Subject: Welding head for the inside of narrow pipe

Hello,

We build column-and-boom stations for pipe mills. Our customers now want the inside seam on pipe that our present heads can't enter. Please design a compact submerged arc welding head, single wire, for lengthwise seams in pipes from 300 mm bore. Sections are up to 2.6 m long and are welded from both ends, so the wire must reach 1.3 m in with the boom still outside.

It runs 3 to 4 mm wire at 0.2 to 4 m/min and 800 A without a pause. Flux is fed and shut off from outside, and loose flux is drawn away. The operator steers by joystick, at least 20 mm either way from the middle, sideways and in height, at 4 mm/s or more. He must also be able to turn the head about the boom's line by hand, upright for welding or tip-up for service, and it must stay there. Allow 3 kg at the nose for flux, a camera and hose drag. Welding current must never reach the boom. Expect hot pipe, flux dust and rough handling.

The boom is a 140 × 110 × 5 mm box with 22 mm square rails set diagonally on its corners; make its end part of the job. The whole may weigh 55 kg. We supply two 120 mm² cables with M12 lugs, a 25 mm bore flux hose, a 32 mm bore suction hose, air at 6 bar, and 42 V and 24 V control power.

We expect 50 heads a year and want to build one for about €9,000. At that number we can't write off expensive tooling. Our shop turns, mills, grinds, cuts and bends sheet, and welds; outside firms do castings, mouldings, extrusions, forgings, gears, heat treatment and plating.

Regards,
Head of product, welding stations

The designer's answer:

**1. What a 300 mm pipe leaves us**

I take 25 mm of free wire below the contact tip. The tip ends 92 mm below the head's rotary axis, so the pipe wall lies at −117 mm and the pipe's centre 33 mm above the rotary axis. Everything must stay within 150 mm of that centre.

I allow 10 kg for arm and nose, 3.5 kg for each slide and 17 kg for the drive end. With the 3 kg payload, 37 kg hangs about 0.70 m in front of the boom's hub: 37 × 9.81 × 0.70 = 254 N·m.

**2. Put everything in one line, with the drive as the beam**

From the boom forwards come the rotary hub, feed motor, gearbox with the feed rollers on top, height slide, cross slide, arm and nose.

- A feeder on top of the nose doesn't fit. The hopper's top is already 238 mm above the pipe wall, and a 74 mm gearbox makes 312 mm.
- A feeder back on the boom would push the wire more than 1.5 m. Here the rollers are 995 mm behind the tip.
- A separate beam is ruled out by height. The gearbox's underside is 75 mm above the wall. A 60 mm beam would leave 15 mm, less than the 20 mm of height correction.

So the motor housing and gearbox carry the load themselves. Four M8 tie rods draw the motor together.

**3. Steer only the front part**

Slides at the boom would have to move the whole head. In front of the gearbox, the height slide lifts about 16.5 kg.

Both slides are the same design: two 12 mm hardened rods, bronze bushes, a Tr12 × 3 screw, and a gearmotor lying behind the base with a 1:1 belt. This halves the number of different slide pieces, which serves the cost aim. The stroke is 50 mm.

Force on the height slide, with all 13 kg of arm, nose and payload taken at the wire:

- Bush load: 128 N × 775 mm / 44 mm = 2,250 N at each end of the carriage.
- Friction: 2 × 2,250 × 0.1 = 450 N. With 162 N of weight, the need is about 610 N.
- Available: 2π × 1.8 N·m × 0.32 × 0.95 / 3 mm = 1,150 N.
- Speed: 105 rpm × 3 mm = 5.2 mm/s.

At 32 % efficiency the screw doesn't run back, so no brake is needed. Inductive switches end the stroke before the carriage reaches a plate.

**4. Drive the wire at 4 m/min and hold it without a brake**

The wire runs 25 mm from the roller's axis, so 4 m/min needs 25.5 rpm. A 150 W, 4,000 rpm motor gives 25.6 rpm through 3:1 spur gears and a 52:1 worm, 156:1 in all. The worm's lead angle is 4.9°, so it also holds the wire. Torque is 0.36 × 156 × 0.45 = 25 N·m, or 1,000 N at the wire.

Grip is the tighter limit. The spring gives 437 N and the lever multiplies it by 137/37, so the pinch is 1,620 N. In a 45° vee at a friction of 0.15, that holds 1,620 × 0.15 / sin 22.5° = 630 N on 4 mm wire. A plain groove would hold about 240 N.

In this vee, 3 mm wire would sit deeper, 23.7 mm from the axis, and reach only 3.8 m/min. So it has a feed roller of its own, 49.5 mm across, that carries it 25 mm from the axis too. Both rollers come with the head; the model shows the one for 4 mm.

A magnet and Hall sensor at the rotor's tail report speed for the slow end of the range. The sensor needs 15 V, which isn't among the given supplies, so a small regulator on its board makes it from the 24 V.

**5. Turn the wire down over rollers**

At the nose the wire bends through 90° on a 59 mm radius. A 4 mm wire strains by 2/59 = 3.4 %, so it stays bent and must be straightened again. A fixed curved guide would rub and wear. Seven rollers on both sides of the wire bend and straighten it, and one of them is adjustable. A covered channel leads a new wire end from roller to roller.

I estimate the drag of bend and tip at 310 N with 4 mm wire, and 450 N while a new end goes in; both are still to be tested. The needles run directly on the roller pins, so the pins are case-hardened and ground.

**6. Carry 800 A to the tip and nowhere else**

A 6 mm copper plate runs over the nose to the contact block. Its narrowest part is 28 × 6 = 168 mm², or 4.8 A/mm².

The wire is live through the feeder and back to its reel, so laminate separates live parts from the boom in three places:

- bushes between the nose's clamp and the arm;
- a 4 mm sheet, bushes and dowels under the feed body, and a laminate hub in the drive roller;
- an 18 mm disc, a 3 mm ring and bushes between hub and boom.

**7. Arm and rotary clamp**

The arm is 33.7 × 4 mm steel pipe. With 13 kg at the wire it sags 128 × 572³ / (3 × 210,000 × 41,900) = 0.9 mm.

A hollow 50 mm spigot turns in a slit hub and lets the leads through. Bending stress is 254,000 / 9,650 = 26 MPa. Three M6 screws at about 9 kN hold roughly 3 × 9,000 × 2 × 0.1 × 0.025 = 135 N·m. All of the head lies within 150 + 33 mm of the axis, so its weight asks at most 37 × 9.81 × 0.183 = 66 N·m. A dog-point screw in a groove keeps the head in when the clamp is slack.

**8. Flux, hoses and leads**

An air cylinder slides a stainless gate under the hopper. A silicone tube joins outlet and funnel. The suction tube hangs from the same two clamps as the nose and hopper.

The flux hose, air hoses and welding cables are strapped along the top. Slide and motor leads pass through the spigot to two unlike sockets in the boom's hatch.

**9. How it is made at 50 a year**

- Gear housing: sand-cast round one core, then machined. A die-casting tool would never pay, and milling would turn more than half of a large block into chips.
- Flux funnel: investment-cast, for its curved body and slanting inlet.
- Motor housing: sawn from a ribbed extrusion and bored.
- Slides, feed body, gear and belt covers: milled aluminium, which also keeps the mass down.
- Bend body and pressure lever: milled from steel blocks.
- Current lead: laser-cut copper. Motor plate, arm plate and gusset: laser-cut steel. Hopper: laser-cut stainless, bent or rolled, then TIG-welded.
- Shafts, rollers, pins and insulating bushes: turned; the motor and gear shafts, guide rollers and roller pins are then ground.
- Bought: motor kit, gearmotors, worm wheel, bearings, seals, lead nuts, belts, cylinder, sockets and knobs.

**10. Assembly and service**

1. Weld the boom end, arm and hopper, and weld the spigot into the motor plate. Bolt the hub with its insulation to the boom.
2. Build the gearbox: output shaft, worm, cover, spur case.
3. Add motor, rear shield, pulse board and motor plate.
4. Fit the feed body, rollers and lever.
5. Add the flange, height slide, cross slide and arm.
6. Slide both clamps on the arm and fit the suction tube. Clamp on the roller bend and contact parts, then hopper, gate and funnel.
7. Slide the spigot into the hub, plug in the leads through the hand hole, and close the hatch.

Brushes come out through caps in the motor housing. The contact tip unscrews by 13 mm flats.

**11. Check against the brief**

- **300 mm bore:** met with both slides at the middle, but closely; the rubber suction mouth reaches about 145 of 150 mm and the outermost air hose about 143.
- **Steering 20 mm either way:** the slides give 25 mm. In a 300 mm pipe this is missed: hoses touch after about 9 mm sideways one way, about 12 mm the other way, and about 16 mm with the arm lowered. It comes of carrying hoses beside the feeder, and stays open. From the slides back, the hoses and the pressure knob must come in to 150 − √(20² + 20²) = 122 mm from the pipe's centre, for 20 mm sideways and in height at once; their new way past the gearbox has to be laid out, and may cost room to reach the rollers.
- **Steering speed:** met, 5.2 mm/s against 4 mm/s.
- **Reach 1.3 m:** met, 1,543 mm from wire to the boom's end plate.
- **Wire 4 m/min:** met by the gearing with 4 mm wire, and with 3 mm wire on its own feed roller: 25.6 × 2π × 0.025 = 4.0 m/min. That roller is one more piece to change with the wire. The 0.2 m/min end is to be tested, and so is the upper one, which has under 1 % in hand at the motor's rated speed.
- **Wire grip:** to be tested. Liners, straightener and reel must share the 180 N left while a new 4 mm end goes in. On 3 mm wire and its own roller, the lever closes by 0.5 mm and the spring relaxes to 375 N, which still holds 375 × 137/37 × 0.15 / sin 22.5° = 540 N against an estimated drag of 170 N; the knob can stay as it is.
- **800 A without a pause:** temperature to be tested, above all at the sleeve between contact tube and funnel. That is drawn in plain phenolic laminate, good to about 120 °C, and must become a heat-grade one.
- **Flux feed, shut-off and suction:** provided; flow to be tested.
- **Hot pipe, flux dust and rough handling:** not met yet. The EPDM suction mouth stands about 150 °C but hangs over the fresh weld, its lowest edge only about 5 mm from the hot pipe wall, so it needs a steel end. The slides' rods and screws lie open to flux and need wipers or bellows. Knocks at the nose have still to be worked out.
- **Turning by hand:** half a turn each way, limited by the hoses; there is no stop yet, and one must be added between hub and spigot to spare hoses and leads. Holding torque is to be tested.
- **3 kg at the nose:** total sag is to be tested. Bush play in the height slide alone adds about 0.05 / 64 × 775 = 0.6 mm at the wire to the arm's 0.9 mm, and the slides' rods bend too.
- **Insulated boom:** two barriers in series, from the nose as from the feeder; to be tested with flux dust on them. The wire's reel, which isn't part of the head, must be insulated too.
- **55 kg:** estimated at 45 kg with a short length of boom; to be weighed.
- **Boom, cables, hoses and air:** met as given: the 140 × 110 × 5 mm box with its 22 mm rails, an M12 bolt for both lugs, 25 mm and 32 mm hose tails, and a 6 bar cylinder.
- **Control power:** met; the motors run on 42 V and 24 V as given, and the speed sensor's board is fed from the 24 V through its regulator.
- **€9,000:** not costed; every piece must be priced before release. Twin slides, bought drives, the sand casting and laser-cut plate serve it.

The model below doesn't have the new way for the hoses and the pressure knob yet, nor the heat-grade sleeve, steel suction end, slide wipers and turning stop, and I won't release it until it has.

design.py (build123d, millimetres) builds the pieces and their assembly, and ends with product, the parts list, where each made piece names the folder of its shop programs. Its other words: bodies: what moves as one, the first standing still; joins: how the copies of a body hold; joints: a tree, each at 0 in the pose drawn; stops: copies that meet at the end of a range; couples: gears, screws, belts and cables; springs: their two ends; cables: drawn only; order: each copy with the way it comes from, and how far; show: about six seconds of the product at work; stands: false if it is held, hung or bolted down; mounted: what a wall, door or bench holds; part_of: the larger machine; yearly: how many are made in a year; spec: the ratings, loads, sizes and flows of such a product; drives: what moves each axis; tools: tool points with their payload. Part 1 of 5:

FILE: design.py
"""Compact submerged arc welding head for the inside of pipes from 300 mm bore.

x runs across the arm, y from the wire tip back to the boom, z up. Heights count from the rotary axis.
"""

from functools import cache
from math import acos, atan2, cos, degrees, hypot, pi, radians, sin, tan

from build123d import *


AXIS_HEIGHT = 110
LEAD_IN = 0.5
RUNNING, SLIP = 0.05, 0.02  # play of a running and of a slip fit, off the shaft
DRILL_POINT = 0.3  # height of a 118 degree point, in diameters

# Standard parts
PITCH = {3: 0.5, 4: 0.7, 5: 0.8, 6: 1, 8: 1.25, 10: 1.5, 12: 1.75}
TAP_DRILL = {3: 2.5, 4: 3.3, 5: 4.2, 6: 5, 8: 6.8, 10: 8.5, 12: 10.2}
CLEARANCE = {3: 3.4, 4: 4.5, 5: 5.5, 6: 6.6, 8: 9, 10: 11, 12: 13.5}
COUNTERBORE = {3: 6.5, 4: 8, 5: 10, 6: 11, 8: 15}
CAP_HEAD = {3: (5.5, 2.5), 4: (7, 3), 5: (8.5, 4), 6: (10, 5), 8: (13, 6), 10: (16, 8)}  # ISO 4762: head, key
BUTTON_HEAD = {3: (5.7, 1.65, 2), 4: (7.6, 2.2, 2.5), 5: (9.5, 2.75, 3), 6: (10.5, 3.3, 4)}  # ISO 7380: head, height, key
HEXAGON = {4: (7, 2.8, 3.2), 6: (10, 4, 5.2), 8: (13, 5.3, 6.8), 10: (16, 6.4, 8.4), 12: (18, 7.5, 10.8)}  # flats, head, nut
WASHER = {6: (6.4, 12, 1.6), 8: (8.4, 16, 1.6), 10: (10.5, 20, 2), 12: (13, 24, 2.5)}  # ISO 7089
BEARING = {708: (8, 22, 7), 6002: (15, 32, 9), 6004: (20, 42, 12), 6200: (10, 30, 9), 6201: (12, 32, 10)}  # 708: angular contact
JOURNAL = {number: round(d + 0.006, 3) for number, (d, _, _) in BEARING.items()}  # k5
SEAT = {number: round(outer + 0.01, 2) for number, (_, outer, _) in BEARING.items()}  # H7: the outer rings slide in
SEAL, SEAL_PRESS = (20, 35, 7), 0.2  # DIN 3760
END_FLOAT = 0.2  # one seat of each shaft is this much deeper than its bearing; on the lead screws a shim fills it
SHOULDER = {6: (5, 9.5, 10, 4.5), 8: (6, 11, 13, 5.5), 10: (8, 13, 16, 7)}  # ISO 7379: thread, its length, head, its height
NEEDLE_BEARING = (8, 12, 10)  # DIN 618
WIDE_WASHER, CONTACT_WASHER, WAVE_WASHER = (6.4, 18, 1.6), (6.2, 12, 1.2), (6.4, 12, 0.5)  # M6: ISO 7093, NF E 25-511, DIN 137
CLINCH_HOLE, CLINCH_D, CLINCH_T, CLINCH_SHANK = 4.2, 6.3, 1.5, 0.9  # M3
HOSE_GRIP = 0.5  # by which a hose is drawn on to its tail
KEY_DEPTH = {4: (2.5, 1.8), 6: (3.5, 2.8)}  # DIN 6885: in the shaft, in the hub
DOWEL_D, DOWEL_L, DOWEL_HOLE = 5, 12, 8
DOWEL_SLIP_D = DOWEL_D + 0.03  # an oversize reamer, for the piece that slips on to the dowels
CENTRE_D = 3.5

# Boom end and rotary setting
ARM_TIP_Y = -72
BOOM_Y = ARM_TIP_Y + 1635
BOOM_W, BOOM_H, BOOM_WALL, BOOM_CORNER = 140, 110, 5, 10
BOOM_L = 170  # the boom is cut off here
RAIL = 22
RAIL_OUT = (BOOM_CORNER + RAIL / 2) * cos(radians(45)) - BOOM_CORNER
BOOM_PLATE_W, BOOM_PLATE_T = 134, 20
HATCH_Y, HATCH_L, HATCH_H, HATCH_LAP, HATCH_T = 85, 100, 60, 10, 4  # hand hole in the boom's far side
HATCH_SCREWS = [(HATCH_Y + y, z) for y in (-HATCH_L / 2 - 3, HATCH_L / 2 + 3) for z in (-HATCH_H / 2 - 3, HATCH_H / 2 + 3)]
SLIDE_SOCKET, MOTOR_SOCKET = (HATCH_Y - 23, 24, 12), (HATCH_Y + 23, 20, 7)  # y, thread, poles
SOCKET_PITCH, SOCKET_TAIL, PLUG_L = 1.5, 14, 38
EARTH_BOLT = (20, -20)
DISC_D, DISC_T, DISC_PILOT, DISC_BORE = 120, 18, 3, 40
HUB_D, HUB_L, HUB_FLANGE_T, HUB_PCD = 74, 115, 13, 96
HUB_INSULATOR_T, HUB_RING_T, HUB_RING_GAP = 3, 8, 2
HUB_SLIT, HUB_SLIT_L = 6, 76
HUB_CLAMP_R, HUB_CLAMP_SEAT, HUB_CLAMP_END, HUB_CLAMP_AT = 30.5, 11, 14, (12, 30, 48)
HUB_KEEPER_AT = 70
HUB_BUSH_D, BUSH_RIM, BUSH_PLAY = 14, 3, 0.3
HUB_Y = BOOM_Y - BOOM_PLATE_T - DISC_T - HUB_L
SPIGOT_D, SPIGOT_BORE, SPIGOT_L, SPIGOT_COLLAR_D, SPIGOT_ROOT = 50, 34, 105, 60, 8
SPIGOT_GROOVE_D, SPIGOT_GROOVE_W = 44, 6
PLATE_Y, PLATE_W, PLATE_H, PLATE_T = 1360, 174, 116, 15
SPIGOT_COLLAR_L = HUB_Y - PLATE_Y - PLATE_T
TRUNK_X, TRUNK_HOLE, TRUNK_ENTRY = -72, 13, 25  # way of the slides' cable into the spigot
PLATE_HOLES = [(66, 42), (66, -12)]
TOMMY_X, TOMMY_D, TOMMY_DEPTH = 56, 10.2, 30  # for a bar of 10 that turns the head
BOX_SCREWS = [(TRUNK_X, 42), (TRUNK_X, -42)]
TRUNK_D, MOTOR_LEAD_D, MOTOR_LEAD_HOLE = 7, 6, 10.5
CLIP_BORE, CLIP_DROP, CLIP_OUT, CLIP_T, FLANGE_CLIP_Z, CASE_CLIP_Z = 13, 14, 9.5, 2.4, 14, 18

# Slides, both alike: X along the stroke toward the belt, Y to the back, Z across
STROKE = 50
SLIDE_Z, CROSS_Y = 18, 613
SLIDE_W, SLIDE_PLATE_T, SLIDE_FRONT = 100, 12, -28
CARRIAGE_L, CARRIAGE_FRONT, CARRIAGE_BACK, OVERTRAVEL = 64, -29, 19, 1.5
SLIDE_END = (CARRIAGE_L + STROKE) / 2 + OVERTRAVEL
BASE_FRONT, BASE_BACK = 22, 36
BASE_MID = (BASE_FRONT + BASE_BACK) / 2
ROD_D, ROD_Z, ROD_SEAT = 12, 38, 3
BUSH_D, BUSH_L, BUSH_PRESS = 16, 20, 0.03
BOLT_SQUARE = 22
PLATE_DOWEL_Z, PLATE_SHAFT_HOLE, ROD_THREAD_L, BASE_THREAD_L = 15, 17, 13, 15
SWITCH_X = (CARRIAGE_L - STROKE) / 2  # at each end of its stroke the carriage uncovers one switch
SWITCH_Z, SWITCH_PITCH, SWITCH_GAP = 26, 0.5, 0.5
SCREW_D, SCREW_PITCH, SCREW_ROOT, SCREW_FLANK = 12, 3, 8.5, 15  # Tr12 x 3
SCREW_THREAD_END, SCREW_COLLAR = 47, 4
NUT_D, NUT_L, NUT_FLANGE_D, NUT_FLANGE_T, NUT_SCREW_R, NUT_RECESS = 18, 21, 33, 5, 12.5, 9.5
BELT_CENTRES, PULLEY_TEETH, BELT_PITCH, BELT_W = 67.5, 32, 3, 9  # HTD 231-3M
PULLEY_D = PULLEY_TEETH * BELT_PITCH / pi - 0.76
PULLEY_X, PULLEY_L, PULLEY_HUB, PULLEY_BORE = SLIDE_END + SLIDE_PLATE_T + 1, 20, 7, 8
SHAFT_FLAT, SHAFT_FLAT_L = 0.5, 12
GEARMOTOR_D, GEARMOTOR_L, GEARMOTOR_PILOT, GEARMOTOR_PCD = 36, 98, 22, 28
COVER_R, COVER_DEPTH, COVER_WALL, COVER_SCREW_Z, COVER_BEVEL = 28, 38, 3, 8, 1
BRIDGE_L, BRIDGE_W, BRIDGE_LEG, BRIDGE_WEB, BRIDGE_SCREW_X = 97, 96, 12, 16, 21
BRIDGE_H, BRIDGE_PAD_H, BRIDGE_PAD_W = 58, 69, 65
BRIDGE_SCREW_Z = (BRIDGE_W - BRIDGE_LEG) / 2
SLIDE_DEPTH = BASE_BACK + BRIDGE_L
HEIGHT_Y = CROSS_Y + SLIDE_DEPTH - CARRIAGE_FRONT
FLANGE_Y, FLANGE_W, FLANGE_T, FLANGE_BOTTOM, FLANGE_TOP = HEIGHT_Y + SLIDE_DEPTH, 132, 15, -40, 44
FLANGE_CROWN = [(36, FLANGE_TOP), (29, SLIDE_Z + BRIDGE_PAD_H / 2)]
FLANGE_SCREWS = [(x, z) for x in (-56, 56) for z in (-24, 28)]
FLANGE_DOWELS = [(-56, 2), (56, 2)]

# Gearbox, 3:1 by spur gears and 52:1 by worm: Y counts from its front face
GEAR_Y = FLANGE_Y + FLANGE_T
GEAR_W, GEAR_L, GEAR_BOTTOM, GEAR_TOP, GEAR_BEVEL = 134, 137, -42, 22, 5
GEAR_FRONT_T, GEAR_FRONT_TOP, GEAR_REAR_T, GEAR_COVER_T = 17, 42, 14, 10
GEAR_ROOM_X, GEAR_FLOOR, GEAR_ROOM_R, GEAR_LEDGE = (-50, 59), -28, (5, 36), 6  # the cover lands on the ledge all round
RIB_GAP, RIB_DEPTH, RIB_LEVELS = 6.6, 3.5, (-31, -21, -11, -1, 9)
SPUR_MODULE, PINION_TEETH, SPUR_TEETH, SPUR_FACE, SPUR_L, SPUR_BORE = 0.8, 20, 60, 14, 22, 12
WORM_MODULE, WHEEL_TEETH, WHEEL_FACE, WHEEL_L, WORM_CENTRES, WORM_ANGLE = 1.5, 52, 14, 20, 48, 4.86
BACKLASH, PRESSURE_ANGLE = 0.12, 20
WHEEL_PITCH_D = WORM_MODULE * WHEEL_TEETH / cos(radians(WORM_ANGLE))
WORM_PITCH_D = 2 * WORM_CENTRES - WHEEL_PITCH_D
WORM_LEAD = round(pi * WHEEL_PITCH_D / WHEEL_TEETH, 3)
WORM_L, WORM_SHAFT_D, WHEEL_BORE, WHEEL_HUB_D = 36, 13.8, 20, 26
HOB_CENTRES = WORM_CENTRES + 4  # the wheel is throated by a hob that is larger than the worm
WORM_X = -SPUR_MODULE * (PINION_TEETH + SPUR_TEETH) / 2
OUTPUT_X, OUTPUT_Y = WORM_X + WORM_CENTRES, 72
WORM_START = GEAR_FRONT_T - BEARING[6201][2]
WORM_FLOOR = WORM_START - END_FLOAT
SPACER_L, SPACER_BORE, END_SCREW_DEPTH = 23, 12.1, 12
GEAR_KEY_L, WHEEL_KEY_L = 14, 16
SPUR_END = GEAR_L + SPACER_L + SPUR_L
GEAR_COVER_SCREWS = [(x, y) for x in (-57, 57) for y in (26, 114)]
GEAR_COVER_DOWELS = [(-57, 44), (-57, 96)]
DECK = GEAR_TOP + GEAR_COVER_T
CASE_L, CASE_W, CASE_WALL, CASE_ROOM_R, CASE_RIB_DEPTH = 60, 130, 10, 27, 2.5
CASE_SCREWS = [(x, z) for x in (-56, 56) for z in (-33, 26)]
CASE_DOWELS = [(-30, -34.5), (30, -34.5)]

# Feed motor: lengths count from the front of its shield
MOTOR_Y = GEAR_Y + GEAR_L + CASE_L
MOTOR_W, MOTOR_H, MOTOR_CORNER, MOTOR_BORE, MOTOR_PILOT_L = 100, 92, 12, 80, 7
MOTOR_RIB_DEPTH, MOTOR_RIB_GAP, MOTOR_RIB_AT = 4, 6, (-22, -11, 0, 11, 22)
SHIELD_T, SHIELD_LIP = 18, 3
MOTOR_L = PLATE_Y - MOTOR_Y - SHIELD_T
TIE_BOLTS = [(x, z) for x in (-38, 38) for z in (-34, 34)]
TIE_ROD_L, TIE_ROD_OUT = 260, 9
ROTOR_FRONT_BEARING, ROTOR_REAR_BEARING, ROTOR_END = 11, 185, 207
PINION_START, PINION_FACE = SPUR_END - SPUR_FACE - 1 - GEAR_L - CASE_L, SPUR_FACE + 2
STATOR_AT, STATOR_L, ARMATURE_D, ARMATURE_BORE = 30, 120, 54, 16
COMMUTATOR_D, COMMUTATOR_L = 34, 24
REAR_WEB_T, REAR_ROOM_D, REAR_RIM_D, REAR_RIM_T = 15, 70, 88, 4
REAR_L = PLATE_Y - MOTOR_Y - ROTOR_REAR_BEARING
LEAD_HOLE_R, REAR_RIM_PLAY = 26, 0.1
BRUSH_AT = STATOR_AT + STATOR_L + COMMUTATOR_L / 2  # one brush from above and one from below
HOLDER_D, HOLDER_COLLAR_D, HOLDER_COLLAR_T, HOLDER_PRESS = 16, 22, 2.5, 0.04
BRUSH_W, BRUSH_T, BRUSH_L, BRUSH_CAP_D, BRUSH_CAP_L, BRUSH_CAP_PITCH = 8, 6.3, 16, 12, 5, 1
CLOCKING_AT, CLOCKING_HOLE, CLOCKING_DOG = (STATOR_AT + 6, ROTOR_REAR_BEARING + 8), 4.3, 3  # in the stator and the rear shield
BOARD_L, BOARD_W, BOARD_T, BOARD_SCREW_R, BOARD_GAP, BOARD_PLUG_X = 62, 24, 1.6, 26, 10, 14
MAGNET_D, MAGNET_T = 20, 6

# Wire feed: X and Y count from the feed roller's axis
WIRE_D, WIRE_Z = 4, 58
FEED_ROLLER_D, ROLLER_W, GROOVE_R = 49, 12, 2.5
VEE_FLANK, VEE_FLOOR, WIRE_PROUD = 22.5, 1.6, 0.5  # the middle of the thickest wire stands so far out of the vee
WIRE_X = FEED_ROLLER_D / 2 + WIRE_PROUD
INSULATOR_T, INSULATOR_HOLE = 4, 26
FEED_BOTTOM, FEED_TOP = DECK + INSULATOR_T, WIRE_Z - ROLLER_W / 2
FEED_FRONT, FEED_REAR, FEED_SIDE_X, FEED_SHAFT_HOLE, ROLLER_RECESS = -51, 122, 35, 42, (52, 2)
FEED_SCREWS = [(-30, -37), (-30, 37), (1, -39), (42, 30)]
FEED_DOWELS, FEED_DOWEL_D, FEED_DOWEL_L, FEED_DOWEL_SEAT = [(-34, 0), (28, -24)], 12, 22, 6
FEED_BUSH_D, FEED_RIM_D, FEED_SINK = 9, 19.5, 4
SHAFT_FLATS, HUB_FLATS, HUB_SEAT_Z, ROLLER_HUB_D, CAP_L, CAP_BORE = 17, 27, 40, 38, 20, 9.5  # the roller is driven by two hexagons
KNOB_D, KNOB_HEAD, KNOB_NECK, KNOB_LOBES, KNOB_THREAD_L = 48, 18, 10, 10, 23
GUIDE_ROLLER_D, GUIDE_ROLLER_ROOT, ROLLER_PIN_D = 21, 18, 8
GUIDE_ROLLER_BORE, GUIDE_ROLLER_LIP = NEEDLE_BEARING[1] - 0.02, 1.4
PIN_RACE_D = ROLLER_PIN_D - SLIP  # f6, the raceway for a needle cup that turns
PIN_THREAD_NECK, PIN_HEAD_NECK = (4.6, 1.5), (7.6, 1.1)  # diameter and width of the reliefs
PIN_KEY, PIN_SOCKET, PIN_DRILL = 4, 3.5, (4.1, 4)  # the socket is broached into a drilled hole
GUIDE_OFFSET = (GUIDE_ROLLER_ROOT + WIRE_D) / 2
STRAIGHTENER_Y, STRAIGHTENER_PITCH = 64, 26
CARRIER_W, CARRIER_T, CARRIER_NOSE, CARRIER_TAIL, CARRIER_WALL, CARRIER_GUIDE, CARRIER_GAP = 26, 6, 7, 30.5, 4.5, 17.5, 2.5
CARRIER_SHOULDER, CARRIER_SHIM = 8, (6.1, 12, 1.2)
CARRIER_SLOT, CARRIER_SHIFT, PIN_RELIEF = 2.5, 0.75, 11  # the setting for wire of 3 to 4
FEED_WALL_X, FEED_WALL_T, FEED_WALL_TOP = WIRE_X + GUIDE_OFFSET + CARRIER_TAIL + CARRIER_GAP, 10, 63
PIVOT = (46, -37)
PRESSURE_X = WIRE_X + WIRE_D / 2 + BEARING[6200][1] / 2
LEVER_BORE, LEVER_UNDER, LEVER_TOP, LEVER_BAR_X, LEVER_TAIL_X, LEVER_TAIL_T, LEVER_TAIL_W = 10, 65, 77, (51, 65), 46, 8, 22
SHIM_T = 1
STUD_Y, STUD_Z, STUD_L, STUD_SEAT = 100, 46, 85, 15.5
SPRING_D, SPRING_WIRE, SPRING_COILS, SPRING_L, SPRING_FREE = 20, 3, 5, 29.5, 42.5
SPRING_GUIDE_T, SPRING_GUIDE_L = 2, 6
KNOB_X = LEVER_TAIL_X + LEVER_TAIL_T + SPRING_L + SPRING_GUIDE_T
NOZZLE_SHANK_D, NOZZLE_BLOCK, NOZZLE_BLOCK_W, NOZZLE_BLOCK_TOP, NOZZLE_SNOUT = 12, 14, 18, 72, 8
NOZZLE_D, NOZZLE_END_D, NOZZLE_L, WIRE_WAY = 18, 13, 56, 5.5
LINER_D, LINER_SEAT = 10, 14  # the liners end in M10 ferrules

# Arm
ARM_D, ARM_WALL, ARM_X, ARM_Z = 33.7, 4, -42, 76  # 1 inch pipe, cold drawn to within 0.15
ARM_PLATE_T, ARM_SEAT = 12, 33.9
ARM_PLATE_Y = CROSS_Y + CARRIAGE_FRONT - ARM_PLATE_T
ARM_L = ARM_PLATE_Y + 8 - ARM_TIP_Y
ARM_PLATE_OUTLINE = [(-36, -21), (44, -21), (44, 40), (22, 64), (-30, 100), (-66, 100), (-66, 56), (-51, -2)]
GUSSET_T, GUSSET_L, GUSSET_H = 6, 68, 56
SUCTION_D, SUCTION_WALL, SUCTION_Z, SUCTION_REAR, SUCTION_Y = 32, 2, 26, 200, -58
SUCTION_BEND, SUCTION_LEG, SUCTION_LEAN = 40, 64, 14
SLEEVE_D, SLEEVE_BORE, SLEEVE_L, SLEEVE_RIBS = 42, 31, 95, 6
CLAMP_AT, CLAMP_W, CLAMP_SLIT, CLAMP_BOTTOM, CLAMP_TOP, CLAMP_CORNER = (38, 143), 30, 5, 3, 100, 10
CLAMP_BOLT_Y, CLAMP_BOLT_Z, CLAMP_PLAY = 8, 50.5, 0.2
CLAMP_BOLTS = [(y - CLAMP_BOLT_Y, y + CLAMP_BOLT_Y) for y in CLAMP_AT]
ARM_BUSH_D, SUCTION_BUSH_D, BUSH_OUT, BUSH_SLIT = 37, 35, 3, 2

# Roller bend, current lead and contact
BEND_FAR, BEND_NEAR, BEND_FRONT, BEND_TOP, BEND_REAR, BEND_OUTER_R, BEND_RIM = -20, 16, -50, 117, 105, 62, 12
BEND_FLOOR = -ROLLER_W / 2
BEND_CORNER = (BEND_FRONT + BEND_OUTER_R, BEND_TOP - BEND_OUTER_R)
BEND_UNDER, BEND_SLOPE = 60, (27, 24)  # a web that rises at 45 degrees carries the inner rollers and fills part of the lead's arch
BEND_R, ENTRY_Z = 59, 82  # the wire's way
# Rollers outside, inside, outside bend the wire; inside, outside, inside straighten it again
ENTRY_ROLLER_Y, OUTER_ROLLER_ANGLES, INNER_ROLLER_ANGLES, INNER_ROLLER_EASE = 75, (28, 48), (1, 62), 0.5
SET_ROLLER, EXIT_ROLLER, ROLLER_ROOM_D = (-10.5, 25.6), (11.3, 11), 22
# A new wire's end is led from roller to roller by shoes that draw back after each and close in before the next
CHANNEL_W, CHANNEL_INNER, SHOE_NEAR, SHOE_BACK, SHOE_GAP, SHOE_START, SHOE_OUTER = 6, 4.5, 2.5, 4, 6, 46, 9
WIRE_COVER_T, WIRE_COVER_SCREWS = 3, [(20, 28), (36, 62), (75, 67)]
SET_SCREW_OFFSET, BLOW_HOLE_Z, BLOW_HOLE_ANGLE = 8, 47, 20
LEAD_T, LEAD_INNER_Y, LEAD_INNER_Z, LEAD_INNER_R, LEAD_FOOT = 6, -2, 71, 17, 3
LUG_Y, LUG_Z, LUG_T, LUG_W, LUG_BARREL_D, LUG_L = 200, 101, 5, 28, 21, 62  # 120 mm2, M12
BLOCK_FAR, BLOCK_FRONT, BLOCK_REAR, BLOCK_H, BLOCK_SLIT, BLOCK_CORNER = -23, -34, 45, 19, 1.5, 10
TONGUE_FRONT, STRIP_GAP, BLOCK_BOSS_D = -30, 0.5, 10  # the gap is more than the lead's plate can run thin
STRIP_T, STRIP_SCREWS_Y = 6, (-22, 8, 38)
BLOCK_SCREWS = [(-13, -13), (-13, 20)]
CONTACT_D, CONTACT_TOP, CONTACT_END = 20, -1, -56
CONTACT_WAY, CONTACT_MOUTH, TIP_WAY, TIP_LAND = 6.5, 14, 5.2, 25
TIP_THREAD, TIP_THREAD_L, TIP_D, TIP_L, TIP_NECK, TIP_FLATS = 12, 11, 16, 36, 12, 13
TIP_BORE = WIRE_D + 0.3  # the tip is changed with the size of the wire

# Flux funnel: X toward its inlet
FUNNEL_TOP, FUNNEL_BOTTOM, FUNNEL_BORE, FUNNEL_NECK_D, FUNNEL_BOWL_D, FUNNEL_MOUTH = -34, -96, 24, 33, 42, 18
FUNNEL_COLLAR, FUNNEL_SCREW_X, FUNNEL_LUG_W, FUNNEL_FOOT_D, FUNNEL_BLEND = 16, -17, 16, 24, 8
FUNNEL_SLIT, FUNNEL_LUG_END, SLEEVE_RIM_D, SLEEVE_RIM = 2, 7, 27, 3
FUNNEL_BORE_L = FUNNEL_TOP - CONTACT_END + 4  # the bore keeps its distance past the end of the live tube
FLUX_AZIMUTH, FLUX_SLANT, FLUX_START = 38, 42, -87
FUNNEL_INLET_D, FUNNEL_INLET_L, FLUX_TUBE_D, FLUX_TUBE_BORE, FLUX_TUBE_FROM, FLUX_TUBE_TO = 32, 78, 26, 20, 60, 116
OUTLET_D, OUTLET_BORE, OUTLET_SPIGOT = 25, 17, 20

# Hopper and gate
SHEET_T, SHEET_R = 2, 2
HOPPER_X, HOPPER_TOP, HOPPER_FLOOR, HOPPER_FLOOR_T = 26, 121, 19, 4
ROOF_SLOPE, ROOF_L, SKIN_R = 22, 32, 75
SKIN_CENTRE = (HOPPER_X + ROOF_L * cos(radians(ROOF_SLOPE)) - SKIN_R * sin(radians(ROOF_SLOPE)),
               HOPPER_TOP - ROOF_L * sin(radians(ROOF_SLOPE)) - SKIN_R * cos(radians(ROOF_SLOPE)))
SKIN_SWEEP, SKIN_KNEE = 62, 8
HOPPER_KNEE_Z, HOPPER_FOOT_X = 43, (47, 90)
HOPPER_FRONT, HOPPER_CREASE_Z, HOPPER_BROW = 22, 90, 42
HOPPER_REAR, HOPPER_REAR_KNEE_Z, HOPPER_REAR_SLOPE = 125, 74, 30
VENT_Y, VENT_L, VENT_W, VENT_OPEN_L, VENT_OPEN_W, VENT_SCREW_L, VENT_SCREW_W, SCREEN_T = 85, 58, 30, 38, 18, 49, 18, 0.8
INLET_X, INLET_Z, INLET_D, INLET_WALL, INLET_L = 47, 95, 25, 1.5, 46
FLUX_HOSE_D, SUCTION_HOSE_D, AIR_HOSE_D, CUFF_L = 38, 42, 12, 38
HANGER_T, HANGER_Y, HANGER_BOTTOM, HANGER_TOP, HANGER_LAP = 6, 110, 42, 68, 40
GATE_TOP = HOPPER_FLOOR - HOPPER_FLOOR_T
GATE_HOUSING_T, GATE_W, GATE_PLAY, GATE_STROKE, GATE_HOLE = 6, 28, 0.6, 25, 18
OUTLET_REACH = (GATE_TOP - GATE_HOUSING_T - FLUX_START) * tan(radians(FLUX_SLANT))
OUTLET_X, OUTLET_Y = round(OUTLET_REACH * cos(radians(FLUX_AZIMUTH))), round(OUTLET_REACH * sin(radians(FLUX_AZIMUTH)))
FLOOR_W, FLOOR_REAR = 46, 96
GATE_SCREWS = [(OUTLET_X - 18.5, 76), (OUTLET_X + 18.5, 30), (OUTLET_X + 18.5, 89)]
GATE_BOLT, GATE_EAR_R = (36, 30), 6
GATE_TAB_Y, GATE_TAB_W, GATE_ARM_W = 64, 14, 12
CYLINDER_X, CYLINDER_Z, BRACKET_Y, BRACKET_T, BRACKET_TOP, BRACKET_HOLE = 112, 29, 99, 3, 72, 12.4
CYLINDER_STROKE, CYLINDER_L, CYLINDER_CAP_D, CYLINDER_D, CYLINDER_CAP_L, CYLINDER_NOSE = 40, 86, 15, 11.3, 14, 12  # ISO 6432, bore 10
CYLINDER_PORTS, PISTON_ROD_D, PISTON_THREAD_L = (6, CYLINDER_L - 6), 4, 12
PISTON_OUT = 28 + CYLINDER_STROKE - GATE_STROKE  # with the gate shut on its stop
STRAP_W, STRAP_T = 12, 1.2

X, Y, Z = Vector(1, 0, 0), Vector(0, 1, 0), Vector(0, 0, 1)


# ---------------------------------------------------------------- features

def facing(way, *points):
    """Places on a face that looks along way."""
    return Locations(*[Plane(origin=point, z_dir=way) for point in points])


def square(a, b=None):
    return [(u, v) for u in (-a, a) for v in (-(b or a), b or a)]


def polar(r, angle):
    return r * cos(radians(angle)), r * sin(radians(angle))


def turned(points):
    """A half section of (radius, z) points, revolved about Z."""
    with BuildPart() as part:
        with BuildSketch(Plane.XZ):
            Polygon(*points, align=None)
        revolve(axis=Axis.Z)
    return part.part


def steps(start, sizes, inside=False, lead=LEAD_IN):
    """One side of a half section from (diameter, end) steps, with a lead-in on each outer corner."""
    points, way = [], -1 if inside else 1
    for k, (d, end) in enumerate(sizes):
        r = d / 2
        rises = [way * (d - sizes[n][0]) / 2 if 0 <= n < len(sizes) else 9 for n in (k - 1, k + 1)]
        first, last = (min(lead, round(rise / 2, 1)) if rise > 0.15 and d else 0 for rise in rises)
        points += [(r - way * first, start), (r, start + first)] if first else [(r, start)]
        points += [(r, end - last), (r - way * last, end)] if last else [(r, end)]
        start = end
    return points


def stepped(start, outside, inside=None, lead=LEAD_IN):
    """A turned piece from its outer and inner steps."""
    bore = steps(start, inside or [(0, outside[-1][1])], True, lead)
    return turned(steps(start, outside, False, lead) + bore[::-1])


def block(x, y, z, mode=Mode.ADD):
    """A box between the given limits."""
    with Locations((sum(x) / 2, sum(y) / 2, sum(z) / 2)):
        Box(abs(x[1] - x[0]), abs(y[1] - y[0]), abs(z[1] - z[0]), mode=mode)


def patch(u, v, radius=0, mode=Mode.ADD):
    """A rectangle between the given limits."""
    with Locations((sum(u) / 2, sum(v) / 2)):
        if radius:
            RectangleRounded(u[1] - u[0], v[1] - v[0], radius, mode=mode)
        else:
            Rectangle(u[1] - u[0], v[1] - v[0], mode=mode)


def across(y):
    """The sketch plane at y, with x to the right and z up; it extrudes toward the front."""
    return Plane.XZ.offset(-y)


def bore(*sizes, lead=0, point=False):
    """A hole of (diameter, depth) steps below the face."""
    points, top = [(0, 0)], 0
    for d, depth in sizes:
        points += [(d / 2 + lead, 0), (d / 2, -lead)] if lead and not top else [(d / 2, -top)]
        points.append((d / 2, -depth))
        top = depth
    add(turned(points + [(0, -top - point * DRILL_POINT * d)]), mode=Mode.SUBTRACT)


def tapped(size, depth, through=False):
    if through:
        bore((size, depth))
    else:
        bore((size, depth), (TAP_DRILL[size], depth + 3 * PITCH[size]), point=True)


def screw_hole(size, depth, sink=0):
    bore(*[(COUNTERBORE.get(size), sink)] * bool(sink), (CLEARANCE[size], depth))


def dowel_hole(d, through=0):
    bore((d, through or DOWEL_HOLE), lead=0.3, point=not through)


def entry_cone(across):
    """A 60 degree cone below the face."""
    add(turned([(0, 0), (across / 2, 0), (0, -across / 2 / tan(radians(30)))]), mode=Mode.SUBTRACT)


def centre_holes(across, *ends):
    """Centres in the ends of a shaft, the lower one first."""
    for way, z in zip((-Z, Z), ends):
        with facing(way, (0, 0, z)):
            entry_cone(across)


def key_seat(size, length):
    """The seat of a parallel key in a shaft; the key lies along the local X."""
    with BuildPart() as seat:
        with BuildSketch():
            SlotOverall(length, size)
        extrude(amount=-KEY_DEPTH[size][0])
    add(seat.part, mode=Mode.SUBTRACT)


def along_shaft(d, z, side=1):
    return Locations(Plane(origin=(side * d / 2, 0, z), x_dir=Z, z_dir=side * X))


def keyway(size, d, z):
    """A broached keyway toward +X of a bore."""
    block((0, d / 2 + KEY_DEPTH[size][1]), (-size / 2, size / 2), z, Mode.SUBTRACT)


def six_flats(flats, start, end):
    """A hexagon milled on a round about Z."""
    with BuildPart() as waste:
        with BuildSketch(Plane.XY.offset(start)):
            Circle(flats)
            RegularPolygon(flats / 2, 6, major_radius=False, mode=Mode.SUBTRACT)
        extrude(amount=end - start)
    add(waste.part, mode=Mode.SUBTRACT)


def half_tooth(module, teeth, helix, r):
    """Half the angle that an involute tooth spans at the radius r."""
    pitch = module * teeth / 2 / cos(radians(helix))
    pressure = atan2(tan(radians(PRESSURE_ANGLE)), cos(radians(helix)))
    roll = acos(min(pitch * cos(pressure) / r, 1))
    return degrees(pi / 2 / teeth - BACKLASH / 2 / pitch + tan(pressure) - pressure - tan(roll) + roll)


def gear_outline(module, teeth):
    """Involute teeth, the first on +X."""
    pitch = module * teeth / 2
    base, root, tip = pitch * cos(radians(PRESSURE_ANGLE)), pitch - 1.25 * module, pitch + module

    def half(r):
        return half_tooth(module, teeth, 0, r)

    flank = [max(base, root), pitch, tip]
    with BuildSketch() as outline:
        with BuildLine():
            for k in range(teeth):
                middle, following = 360 * k / teeth, 360 * (k + 1) / teeth
                for side in (-1, 1):
                    ThreePointArc(*[polar(r, middle + side * half(r)) for r in flank])
                    if base > root:
                        Line(*[polar(r, middle + side * half(r)) for r in (root, base)])
                ThreePointArc(*[polar(tip, middle + side * half(tip)) for side in (-1, 0, 1)])
                ThreePointArc(*[polar(root, a) for a in (middle + half(root), (middle + following) / 2, following - half(root))])
        make_face()
    return outline.sketch


def helical_groove(lead, root_r, top_r, root_w, flank, start, turns):
    """Right-hand turns of a trapezoidal groove, whose middle begins on +X at z = start."""
    top_w = root_w + 2 * (top_r - root_r) * tan(radians(flank))
    with BuildPart() as turn:
        with BuildSketch(Plane.XZ):
            Polygon((root_r, -root_w / 2), (top_r, -top_w / 2), (top_r, top_w / 2), (root_r, root_w / 2), align=None)
        sweep(path=Edge.make_helix(lead, lead, root_r), is_frenet=True)
    return [Pos(0, 0, start + k * lead) * turn.part for k in range(turns)]


def formed(line, width, trim, inside):
    """A sheet wall: its outer face is the line drawn out along width and cut to trim; the metal lies toward inside."""
    with BuildPart() as wall:
        for edge in line.edges():
            for face in (Face.extrude(edge, width) & trim).faces():
                middle = face.position_at(0.5, 0.5)
                add(Solid.thicken(face, SHEET_T if face.normal_at(middle).dot(Vector(inside) - middle) > 0 else -SHEET_T))
    return wall.part


# ---------------------------------------------------------------- standard and bought parts

def shank(size, length):
    return [(0, -length), (size / 2 - 0.4, -length), (size / 2, 0.4 - length), (size / 2, 0)]


def hex_socket(flats, top, depth, corner=0):
    with BuildPart() as socket:
        with BuildSketch(Plane.XY.offset(top)) as hexagon:
            RegularPolygon(flats / 2, 6, major_radius=False)
            if corner:
                fillet(hexagon.vertices(), corner)
        extrude(amount=-depth)
    add(socket.part, mode=Mode.SUBTRACT)


def hexagon(flats, height):
    with BuildPart() as part:
        with BuildSketch():
            RegularPolygon(flats / 2, 6, major_radius=False)
        extrude(amount=height)
        edge = 0.07 * flats
        add(turned([(0, 0), (0.6 * flats, 0), (0.6 * flats, height - edge), (0.47 * flats, height), (0, height)]), mode=Mode.INTERSECT)
    return part.part


@cache
def make_cap_screw(size, length):
    head, key = CAP_HEAD[size]
    with BuildPart() as part:
        add(turned(shank(size, length) + [(head / 2, 0), (head / 2, 0.9 * size), (head / 2 - 0.1 * size, size), (0, size)]))
        hex_socket(key, size, 0.55 * size)
    return part.part


@cache
def make_button_screw(size, length):
    head, height, key = BUTTON_HEAD[size]
    with BuildPart() as part:
        with BuildSketch(Plane.XZ):
            with BuildLine():
                Polyline((0.62 * key, height), (0, height), *shank(size, length), (head / 2, 0), (head / 2, 0.15 * height))
                RadiusArc((0.62 * key, height), (head / 2, 0.15 * height), 0.6 * head)
            make_face()
        revolve(axis=Axis.Z)
        hex_socket(key, height, 0.6 * height)
    return part.part


@cache
def make_hex_bolt(size, length):
    with BuildPart() as part:
        add(turned(shank(size, length) + [(0, 0)]))
        add(hexagon(*HEXAGON[size][:2]))
    return part.part


@cache
def make_nut(size, height=0):
    with BuildPart() as part:
        add(hexagon(HEXAGON[size][0], height or HEXAGON[size][2]))
        Hole(size / 2)
    return part.part


@cache
def make_set_screw(size, length, dog=0):
    with BuildPart() as part:
        add(turned(shank(size, length - dog) + [(0, 0)]))
        if dog:
            add(turned(shank(0.7 * size, length) + [(0, 0)]))
        hex_socket(size / 2, 0, min(0.5 * size, 0.4 * length))
    return part.part


@cache
def make_shoulder_screw(d, length):
    """The origin is the shoulder's seat."""
    size, thread, head, height = SHOULDER[d]
    r = d / 2 - 0.015
    with BuildPart() as part:
        add(turned(shank(size, thread) + [(r, 0), (r, length), (head / 2, length), (head / 2, length + height - 0.5), (head / 2 - 0.5, length + height), (0, length + height)]))
        hex_socket(d / 2, length + height, 3.5)
    return part.part


@cache
def make_ring(inner, outer, height, lead=0):
    return stepped(0, [(outer, height)], [(inner, height)], lead)


def make_washer(size):
    return make_ring(*WASHER[size])


@cache
def make_dowel():
    return stepped(0, [(DOWEL_D, DOWEL_L)])


def make_stud(size, length):
    return stepped(-length, [(size, 0)])


def make_inner_ring(number):
    d, outer, width = BEARING[number]
    return make_ring(d, d + 0.32 * (outer - d), width, 0.3)


def make_thrust_ring(inner):
    """A ring of the 708 A. The outer one bears on the inner toward -Z, through balls that are left out."""
    d, outer, width = BEARING[708]
    if inner:
        return stepped(0, [(d + 6, width / 2), (d + 3.5, width)], [(d, width)], 0.3)
    return stepped(0, [(outer, width)], [(d + 6.5, width / 2 + 0.02), (d + 4, width)], 0.3)


def make_outer_ring(number):
    d, outer, width = BEARING[number]
    return make_ring(d + 0.32 * (outer - d) + 0.5, outer, width, 0.3)


@cache
def make_seal():
    """The open side, +Z, faces the grease."""
    d, outer, width = SEAL
    r, rim = d / 2, (outer + SEAL_PRESS) / 2
    return turned([(r + 1, 0), (rim - 0.4, 0), (rim, 0.4), (rim, width), (rim - 1.5, width), (rim - 1.5, 1.5), (r + 2.5, 1.5), (r + 2.5, width - 1), (r + 1, width - 1), (r, width - 2.5), (r + 1, 2)])


@cache
def make_key(size, length):
    with BuildPart() as part:
        with BuildSketch(Plane.XY.offset(-KEY_DEPTH[size][0])):
            SlotOverall(length, size)
        extrude(amount=size)
    return part.part


@cache
def make_knob():
    r, top = KNOB_D / 2, KNOB_NECK + KNOB_HEAD
    with BuildPart() as part:
        with BuildSketch(Plane.XZ) as section:
            Polygon((0, 0), (8, 0), (10, KNOB_NECK), (r, KNOB_NECK), (r, top), (0, top), align=None)
            fillet(section.vertices().group_by(Axis.X)[-1], 5)
        revolve(axis=Axis.Z)
        with PolarLocations(r + 7, KNOB_LOBES):
            Cylinder(8.5, 3 * top, mode=Mode.SUBTRACT)
        with facing(-Z, (0, 0, 0)):
            bore((8, KNOB_THREAD_L))
    return part.part


@cache
def make_hose_clip(d):
    """Worm-drive clip, DIN 3017, with the housing toward +X."""
    with BuildPart() as part:
        add(make_ring(d, d + 1.6, 9))
        block((d / 2 + 0.3, d / 2 + 3), (-6, 6), (0, 9))
        with facing(Y, (d / 2 + 4.5, -7, 4.5)):
            add(stepped(0, [(7.6, 14)]))
        with facing(-Y, (d / 2 + 4.5, -7, 4.5)):
            add(hexagon(7, 5))
    return part.part


def make_sleeve():
    """Corrugated rubber hose."""
    pitch, r = SLEEVE_L / SLEEVE_RIBS, SLEEVE_D / 2
    with BuildPart() as part:
        with BuildSketch(Plane.XZ):
            with BuildLine():
                Polyline((r - 1.6, 0), (SLEEVE_BORE / 2, 0), (SLEEVE_BORE / 2, SLEEVE_L), (r - 1.6, SLEEVE_L))
                for k in range(SLEEVE_RIBS):
                    ThreePointArc((r - 1.6, k * pitch), (r, (k + 0.5) * pitch), (r - 1.6, (k + 1) * pitch))
            make_face()
        revolve(axis=Axis.Z)
    return part.part


def make_lug():
    """Tubular cable lug: the palm lies on z = 0 and the barrel runs along +X."""
    with BuildPart() as part:
        with BuildSketch():
            patch((-13, 22), (-LUG_W / 2, LUG_W / 2), 4)
            Circle(6.5, mode=Mode.SUBTRACT)
        extrude(amount=LUG_T)
        with BuildSketch(Plane.YZ.offset(20)):
            patch((-10, 10), (0.2, LUG_T - 0.2), 2)
        with BuildSketch(Plane.YZ.offset(32)):
            with Locations((0, LUG_BARREL_D / 2 + 0.2)):
                Circle(LUG_BARREL_D / 2 - 0.3)
        loft()
        with facing(X, (0, 0, LUG_BARREL_D / 2 + 0.2)):
            add(stepped(31.9, [(LUG_BARREL_D, LUG_L)], lead=0))
    return part.part


@cache
def make_gearmotor():
    with BuildPart() as part:
        add(stepped(-GEARMOTOR_L, [(GEARMOTOR_D - 1, -40), (GEARMOTOR_D, 0), (GEARMOTOR_PILOT - RUNNING, 2)]))
        with facing(Z, (0, 0, 2)):
            bore((8.1, 14))
        with PolarLocations(GEARMOTOR_PCD / 2, 4, 45):
            bore((3, 8))
    return part.part


@cache
def make_gearmotor_shaft():
    end = PULLEY_X + PULLEY_L - SLIDE_END
    with BuildPart() as part:
        add(stepped(-11.9, [(PULLEY_BORE, end)]))
        block((PULLEY_BORE / 2 - SHAFT_FLAT, 5), (-5, 5), (end - SHAFT_FLAT_L, end), Mode.SUBTRACT)
    return part.part


@cache
def make_pulley():
    face = PULLEY_L - PULLEY_HUB
    with BuildPart() as part:
        with BuildSketch(Plane.XY.offset(1)):
            Circle(PULLEY_D / 2)
            with PolarLocations(PULLEY_D / 2 - 0.25, PULLEY_TEETH):
                Circle(0.95, mode=Mode.SUBTRACT)
        extrude(amount=face - 2)
        add(stepped(0, [(PULLEY_D + 5, 1)], lead=0))
        add(stepped(face - 1, [(PULLEY_D + 5, face), (20, PULLEY_L)], lead=0))
        Hole(PULLEY_BORE / 2)
        with facing(X, (10, 0, PULLEY_L - PULLEY_HUB / 2)):
            bore((4, 10))
    return part.part


@cache
def make_belt():
    """The belt's back; its teeth lie in the pulleys' grooves."""
    with BuildPart() as part:
        with BuildSketch(Plane.YZ):
            with Locations((BELT_CENTRES / 2, 0)):
                SlotCenterToCenter(BELT_CENTRES, PULLEY_D + 2.5)
                SlotCenterToCenter(BELT_CENTRES, PULLEY_D, mode=Mode.SUBTRACT)
        extrude(amount=BELT_W / 2, both=True)
    return part.part


@cache
def make_lead_nut():
    """The flange bears on z = 0."""
    with BuildPart() as part:
        add(stepped(-NUT_FLANGE_T, [(NUT_FLANGE_D, 0), (NUT_D - RUNNING, NUT_L - NUT_FLANGE_T)], [(SCREW_D - SCREW_PITCH, NUT_L - NUT_FLANGE_T)], 0.3))
        for side in (-1, 1):
            with Locations((0, side * NUT_SCREW_R)):
                Hole(CLEARANCE[4] / 2)
        # the groove is the screw's ridge, with play: wide at the bore and narrow at its floor
        floor_r, mouth_r = SCREW_D / 2 + 0.25, (SCREW_D - SCREW_PITCH) / 2 - 0.2
        mouth_w = SCREW_PITCH / 2 + 0.1 + 2 * (SCREW_D / 2 - SCREW_PITCH / 4 - mouth_r) * tan(radians(SCREW_FLANK))
        ridge = (CARRIAGE_L / 2 - NUT_RECESS + SCREW_PITCH / 2) % SCREW_PITCH
        add(helical_groove(SCREW_PITCH, mouth_r, floor_r, mouth_w, -SCREW_FLANK, ridge - 3 * SCREW_PITCH, 9), mode=Mode.SUBTRACT)
    return part.part


@cache
def make_limit_switch():
    """Inductive, M5 x 0.5, with its lock nut on z = 0."""
    with BuildPart() as part:
        add(stepped(CARRIAGE_BACK + SWITCH_GAP - BASE_BACK, [(5, 9)], lead=0.3))
        add(hexagon(7, 2.5))
    return part.part


def make_stator():
    """The magnets lie toward X, the clocking hole toward +Y."""
    with BuildPart() as part:
        add(make_ring(MOTOR_BORE - 9, MOTOR_BORE - 0.1, STATOR_L, LEAD_IN))
        with BuildSketch(Plane.XY.offset(12)):
            Circle(MOTOR_BORE / 2 - 4.4)
            Circle(ARMATURE_D / 2 + 0.6, mode=Mode.SUBTRACT)
            Rectangle(22, MOTOR_BORE, mode=Mode.SUBTRACT)
        extrude(amount=STATOR_L - 24)
        with facing(Y, (0, MOTOR_BORE / 2, CLOCKING_AT[0] - STATOR_AT)):
            bore((CLOCKING_HOLE, 6))
    return part.part


def make_armature():
    end = STATOR_L + COMMUTATOR_L
    with BuildPart() as part:
        add(stepped(0, [(24, 2), (ARMATURE_D - 7, 15), (ARMATURE_D, STATOR_L - 15), (ARMATURE_D - 7, STATOR_L), (COMMUTATOR_D, end)], [(ARMATURE_BORE, end)]))
        with BuildSketch(Plane.XY.offset(15)):
            with PolarLocations(ARMATURE_D / 2, 12):
                Rectangle(5, 2.5)
        extrude(amount=STATOR_L - 30, mode=Mode.SUBTRACT)
    return part.part


HOLDER_TOP = MOTOR_H / 2 + HOLDER_COLLAR_T


@cache
def make_brush_holder():
    """A cartridge; z counts from the motor's axis."""
    inner = COMMUTATOR_D / 2 + 2
    with BuildPart() as part:
        add(stepped(inner, [(HOLDER_D - 2, MOTOR_BORE / 2 - 2), (HOLDER_D + HOLDER_PRESS, MOTOR_H / 2), (HOLDER_COLLAR_D, HOLDER_TOP)]))
        with facing(Z, (0, 0, HOLDER_TOP)):
            bore((BRUSH_CAP_D, BRUSH_CAP_L + 2))
        block((-BRUSH_W / 2 - 0.05, BRUSH_W / 2 + 0.05), (-BRUSH_T / 2 - 0.05, BRUSH_T / 2 + 0.05), (inner, HOLDER_TOP), Mode.SUBTRACT)
    return part.part


@cache
def make_brush():
    """The carbon with its spring, which the cap holds down."""
    r = COMMUTATOR_D / 2
    with BuildPart() as part:
        block((-BRUSH_W / 2, BRUSH_W / 2), (-BRUSH_T / 2, BRUSH_T / 2), (r - 1, r + BRUSH_L))
        add(stepped(r + BRUSH_L, [(6, HOLDER_TOP - BRUSH_CAP_L)], [(5, HOLDER_TOP - BRUSH_CAP_L)], 0))
        Cylinder(r + 0.02, 2 * BRUSH_W, rotation=(0, 90, 0), mode=Mode.SUBTRACT)
    return part.part


@cache
def make_brush_cap():
    """Its head bears on z = 0."""
    with BuildPart() as part:
        add(stepped(-BRUSH_CAP_L, [(BRUSH_CAP_D, 0), (HOLDER_D, 3)]))
        block((-HOLDER_D, HOLDER_D), (-0.8, 0.8), (1.5, 3), Mode.SUBTRACT)
    return part.part


def make_regulator():
    """In a DPAK case, soldered to the board on z = 0."""
    with BuildPart() as part:
        block((-3.3, 3.3), (-5, 5), (0, 2.3))
    return part.part


def make_junction_box():
    with BuildPart() as part:
        with BuildSketch():
            RectangleRounded(26, 96, 4)
        extrude(amount=4)
        with BuildSketch():
            RectangleRounded(26, 72, 4)
        extrude(amount=22)
        with Locations(*[(0, z) for _, z in BOX_SCREWS]):
            Hole(CLEARANCE[4] / 2)
        with Locations(*[(x, z, 22) for x in (-6, 6) for z in (-22, 0, 22)]):
            add(stepped(0, [(9.5, 16)]))
    return part.part


def make_socket(d, poles):
    """Keyed round bulkhead socket that takes a plug from each side; its collar bears on z = 0."""
    with BuildPart() as part:
        add(stepped(-SOCKET_TAIL, [(d, 0), (d + 6, 3), (d + 2, 16)]))
        with facing(Z, (0, 0, 16)):
            bore((d - 4, 11))
        block((d / 2 - 3.5, d / 2 - 1.5), (-1, 1), (5, 15))
        inner = poles // 4
        for r, count in ((d / 2 - 5.5, poles - inner), (2.2 * (inner > 1), inner)):
            with PolarLocations(r, count):
                add(stepped(5, [(1.5, 13)], lead=0))
    return part.part


def make_plug(d):
    """Its ring nut screws on to the socket's tail, which ends on z = 0; the contacts are left out."""
    with BuildPart() as part:
        add(stepped(-7, [(d + 4, 8), (d, PLUG_L - 10), (d - 6, PLUG_L)]))
        with facing(-Z, (0, 0, -7)):
            bore((d, 7))
    return part.part


def make_cylinder():
    """The shoulder bears on z = 0 and the rod leaves toward -Z; the ports face +X."""
    with BuildPart() as part:
        add(stepped(-CYLINDER_NOSE, [(12, 0), (CYLINDER_CAP_D, CYLINDER_CAP_L), (CYLINDER_D, CYLINDER_L - CYLINDER_CAP_L), (CYLINDER_CAP_D, CYLINDER_L),
                                     (12, CYLINDER_L + CYLINDER_NOSE)]))
        with facing(-Z, (0, 0, -CYLINDER_NOSE)):
            bore((PISTON_ROD_D + 0.1, CYLINDER_NOSE + CYLINDER_L - CYLINDER_CAP_L))
        with facing(X, *[(CYLINDER_CAP_D / 2 - 3, 0, z) for z in CYLINDER_PORTS]):
            add(stepped(0, [(9, 7), (8, 10)]))
    return part.part


def make_piston_rod():
    """The tip of its M4 end is at z = 0."""
    return stepped(0, [(PISTON_ROD_D, PISTON_OUT + CYLINDER_CAP_L + GATE_STROKE + 10)], lead=0.2)


@cache
def make_clinch_nut():
    return stepped(-CLINCH_SHANK, [(CLINCH_HOLE, 0), (CLINCH_D, CLINCH_T)], [(3, CLINCH_T)], 0)


@cache
def make_grommet(hole, cable):
    """Its rim bears on z = 0."""
    return stepped(-6, [(hole + 0.4, 0), (hole + 3.5, 2)], [(cable + 0.2, 2)], 0.3)


@cache
def make_lead_clip():
    """A P-clip: its tab lies on z = 0 and the leads run along Y."""
    with BuildPart() as part:
        with BuildSketch(Plane.XZ):
            patch((-CLIP_DROP - 3, 5), (0, CLIP_T))
            with Locations((-CLIP_DROP, CLIP_OUT)):
                Circle(CLIP_BORE / 2 + 1.2)
                Circle(CLIP_BORE / 2, mode=Mode.SUBTRACT)
        extrude(amount=5, both=True)
        Hole(CLEARANCE[4] / 2, 2 * CLIP_T)
    return part.part


def make_screen():
    with BuildPart() as part:
        with BuildSketch():
            RectangleRounded(VENT_W - 1, VENT_L - 1, 4)
            with GridLocations(VENT_SCREW_W, VENT_SCREW_L, 2, 2):
                Circle(CLEARANCE[3] / 2, mode=Mode.SUBTRACT)
        extrude(amount=SCREEN_T)
    return part.part


def make_strap(bundle, buckle, tail):
    """A strap drawn round a bundle of (x, z, diameter), with its buckle at (x, z) and a loop or a loose end."""
    with BuildPart() as part:
        with BuildSketch(Plane.XZ):
            for more, mode in ((STRAP_T, Mode.ADD), (0, Mode.SUBTRACT)):
                add(hull([(x, z, d / 2 + more) for x, z, d in bundle]), mode=mode)
            with Locations(buckle):
                with Locations(Rot(0, 0, tail[0])):
                    add(hull([(0, 0, 2.5), (tail[1], 0, tail[2])]))
                    if tail[2] > 3:
                        add(hull([(7, 0, 1.6), (tail[1], 0, tail[2] - 1.6)]), mode=Mode.SUBTRACT)
        extrude(amount=STRAP_W / 2, both=True)
        with Locations((buckle[0], 0, buckle[1] + 2)):
            Box(10, STRAP_W + 4, 5)
    return part.part

def hull(circles):
    """The outline drawn tight round (x, y, radius) circles, given anticlockwise."""
    normals = []
    for (x, y, r), (u, v, s) in zip(circles, circles[1:] + circles[:1]):
        normals.append(degrees(atan2(v - y, u - x) - acos((r - s) / hypot(u - x, v - y))))
    with BuildSketch() as outline:
        with BuildLine():
            for k, (x, y, r) in enumerate(circles):
                u, v, s = circles[(k + 1) % len(circles)]
                CenterArc((x, y), r, normals[k - 1], (normals[k] - normals[k - 1]) % 360)
                Line(Vector(x, y) + polar(r, normals[k]), Vector(u, v) + polar(s, normals[k]))
        make_face()
    return outline.sketch


# ---------------------------------------------------------------- boom end and rotary setting

HUB_BOLTS = [polar(HUB_PCD / 2, 45 + 90 * k) for k in range(4)]


def make_boom_tube():
    with BuildPart() as part:
        with BuildSketch(across(BOOM_L)):
            RectangleRounded(BOOM_W, BOOM_H, BOOM_CORNER)
            RectangleRounded(BOOM_W - 2 * BOOM_WALL, BOOM_H - 2 * BOOM_WALL, BOOM_CORNER - BOOM_WALL, mode=Mode.SUBTRACT)
        extrude(amount=BOOM_L)
        with BuildSketch(Plane.YZ.offset(-BOOM_W / 2)):
            with Locations((HATCH_Y, 0)):
                RectangleRounded(HATCH_L, HATCH_H, 15)
        extrude(amount=BOOM_WALL, mode=Mode.SUBTRACT)
        with facing(-X, *[(-BOOM_W / 2, y, z) for y, z in HATCH_SCREWS]):
            tapped(5, BOOM_WALL, through=True)
        with facing(X, (BOOM_W / 2, *EARTH_BOLT)):
            tapped(8, BOOM_WALL, through=True)
    return part.part


def make_hatch():
    """It lies on x = 0 and carries both sockets."""
    with BuildPart() as part:
        with BuildSketch(Plane.YZ):
            with Locations((HATCH_Y, 0)):
                RectangleRounded(HATCH_L + 2 * HATCH_LAP, HATCH_H + 2 * HATCH_LAP, 6)
        extrude(amount=-HATCH_T)
        with facing(-X, *[(-HATCH_T, y, z) for y, z in HATCH_SCREWS]):
            screw_hole(5, HATCH_T)
        for y, d, _ in (SLIDE_SOCKET, MOTOR_SOCKET):
            with facing(-X, (-HATCH_T, y, 0)):
                tapped(d, HATCH_T, through=True)
    return part.part


@cache
def make_boom_rail():
    with BuildPart() as part:
        with BuildSketch(across(BOOM_L)):
            Rectangle(RAIL, RAIL)
        extrude(amount=BOOM_L)
    return part.part


def make_boom_plate():
    with BuildPart() as part:
        with BuildSketch() as outline:
            Rectangle(BOOM_PLATE_W, BOOM_H)
            chamfer(outline.vertices(), 5)
        extrude(amount=BOOM_PLATE_T)
        with facing(-Z, (0, 0, 0)):
            bore((SPIGOT_D, BOOM_PLATE_T), lead=LEAD_IN)
        with facing(-Z, *HUB_BOLTS):
            tapped(10, BOOM_PLATE_T, through=True)
    return part.part


def make_insulating_disc():
    pilot = SPIGOT_D - 0.2
    with BuildPart() as part:
        add(stepped(-DISC_PILOT, [(pilot, 0), (DISC_D, DISC_T), (pilot, DISC_T + DISC_PILOT)], [(DISC_BORE, DISC_T + DISC_PILOT)]))
        with Locations(*HUB_BOLTS):
            Hole(CLEARANCE[10] / 2, 2 * DISC_T)
    return part.part


@cache
def make_hub_bush():
    """A plain sleeve; it takes none of the bolt's pull."""
    return make_ring(10 + BUSH_PLAY, HUB_BUSH_D - 0.1, HUB_FLANGE_T + HUB_INSULATOR_T - 0.5, 0.3)


def hub_ring(gap, hole, thick):
    with BuildPart() as part:
        with BuildSketch():
            Circle(DISC_D / 2)
            Circle(HUB_D / 2 + gap, mode=Mode.SUBTRACT)
            with Locations(*HUB_BOLTS):
                Circle(hole / 2, mode=Mode.SUBTRACT)
        extrude(amount=thick)
    return part.part


def make_hub_insulator():
    return hub_ring(0.5, HUB_BUSH_D, HUB_INSULATOR_T)


def make_hub_ring():
    """It spreads the bolts' pull over the hub insulator."""
    return hub_ring(HUB_RING_GAP, CLEARANCE[10], HUB_RING_T)


def hub_blank():
    return stepped(0, [(HUB_D, HUB_L - HUB_FLANGE_T), (DISC_D, HUB_L)], [(SPIGOT_D, HUB_L)], 1)


def make_clamp_hub():
    with BuildPart() as part:
        add(hub_blank())
        with Locations(*[(x, y, HUB_L) for x, y in HUB_BOLTS]):
            bore((HUB_BUSH_D, HUB_FLANGE_T))
        with BuildSketch(Plane.XZ):
            SlotOverall(2 * HUB_SLIT_L, HUB_SLIT, rotation=90)
        extrude(amount=HUB_D, mode=Mode.SUBTRACT)
        reach = HUB_D / 2
        with facing(-X, *[(-reach, -HUB_CLAMP_R, z) for z in HUB_CLAMP_AT]):
            bore((COUNTERBORE[6], reach - HUB_CLAMP_SEAT), (CLEARANCE[6], reach), (6, 2 * reach))
        with facing(X, *[(reach, -HUB_CLAMP_R, z) for z in HUB_CLAMP_AT]):
            bore((COUNTERBORE[6], reach - HUB_CLAMP_END))
        with facing(-X, (-reach, 0, HUB_KEEPER_AT)):
            tapped(8, reach, through=True)
    return part.part


def spigot_blank():
    journal, groove = SPIGOT_D - RUNNING, SPIGOT_COLLAR_L + HUB_KEEPER_AT
    end = SPIGOT_COLLAR_L + SPIGOT_L
    return stepped(-SPIGOT_ROOT, [(journal, 0), (SPIGOT_COLLAR_D, SPIGOT_COLLAR_L), (journal, groove - SPIGOT_GROOVE_W / 2),
                                  (SPIGOT_GROOVE_D, groove + SPIGOT_GROOVE_W / 2), (journal, end)], [(SPIGOT_BORE, end)])


def make_spigot():
    with BuildPart() as part:
        add(spigot_blank())
        with facing(-X, (-SPIGOT_COLLAR_D / 2, 0, TRUNK_ENTRY)):
            bore((TRUNK_HOLE, SPIGOT_COLLAR_D / 2))
    return part.part


def make_motor_plate():
    with BuildPart() as part:
        with BuildSketch(across(PLATE_T)):
            RectangleRounded(PLATE_W, PLATE_H, 3)
        extrude(amount=PLATE_T)
        with facing(-Y, (0, 0, 0)):
            bore((REAR_RIM_D, REAR_RIM_T), (SPIGOT_D, PLATE_T))
        with facing(Y, *[(x, PLATE_T, z) for x, z in TIE_BOLTS]):
            screw_hole(8, PLATE_T)
        with facing(-Y, *[(x, 0, z) for x, z in PLATE_HOLES]):
            tapped(6, PLATE_T, through=True)  # for a camera's bracket
        with facing(-Y, *[(x, 0, z) for x, z in BOX_SCREWS]):
            tapped(4, 9)
        with facing(-Y, (TRUNK_X, 0, 0)):
            bore((TRUNK_HOLE, PLATE_T), lead=1)
        with facing(-Z, (TOMMY_X, PLATE_T / 2, -PLATE_H / 2)):
            bore((TOMMY_D, TOMMY_DEPTH), point=True)
    return part.part
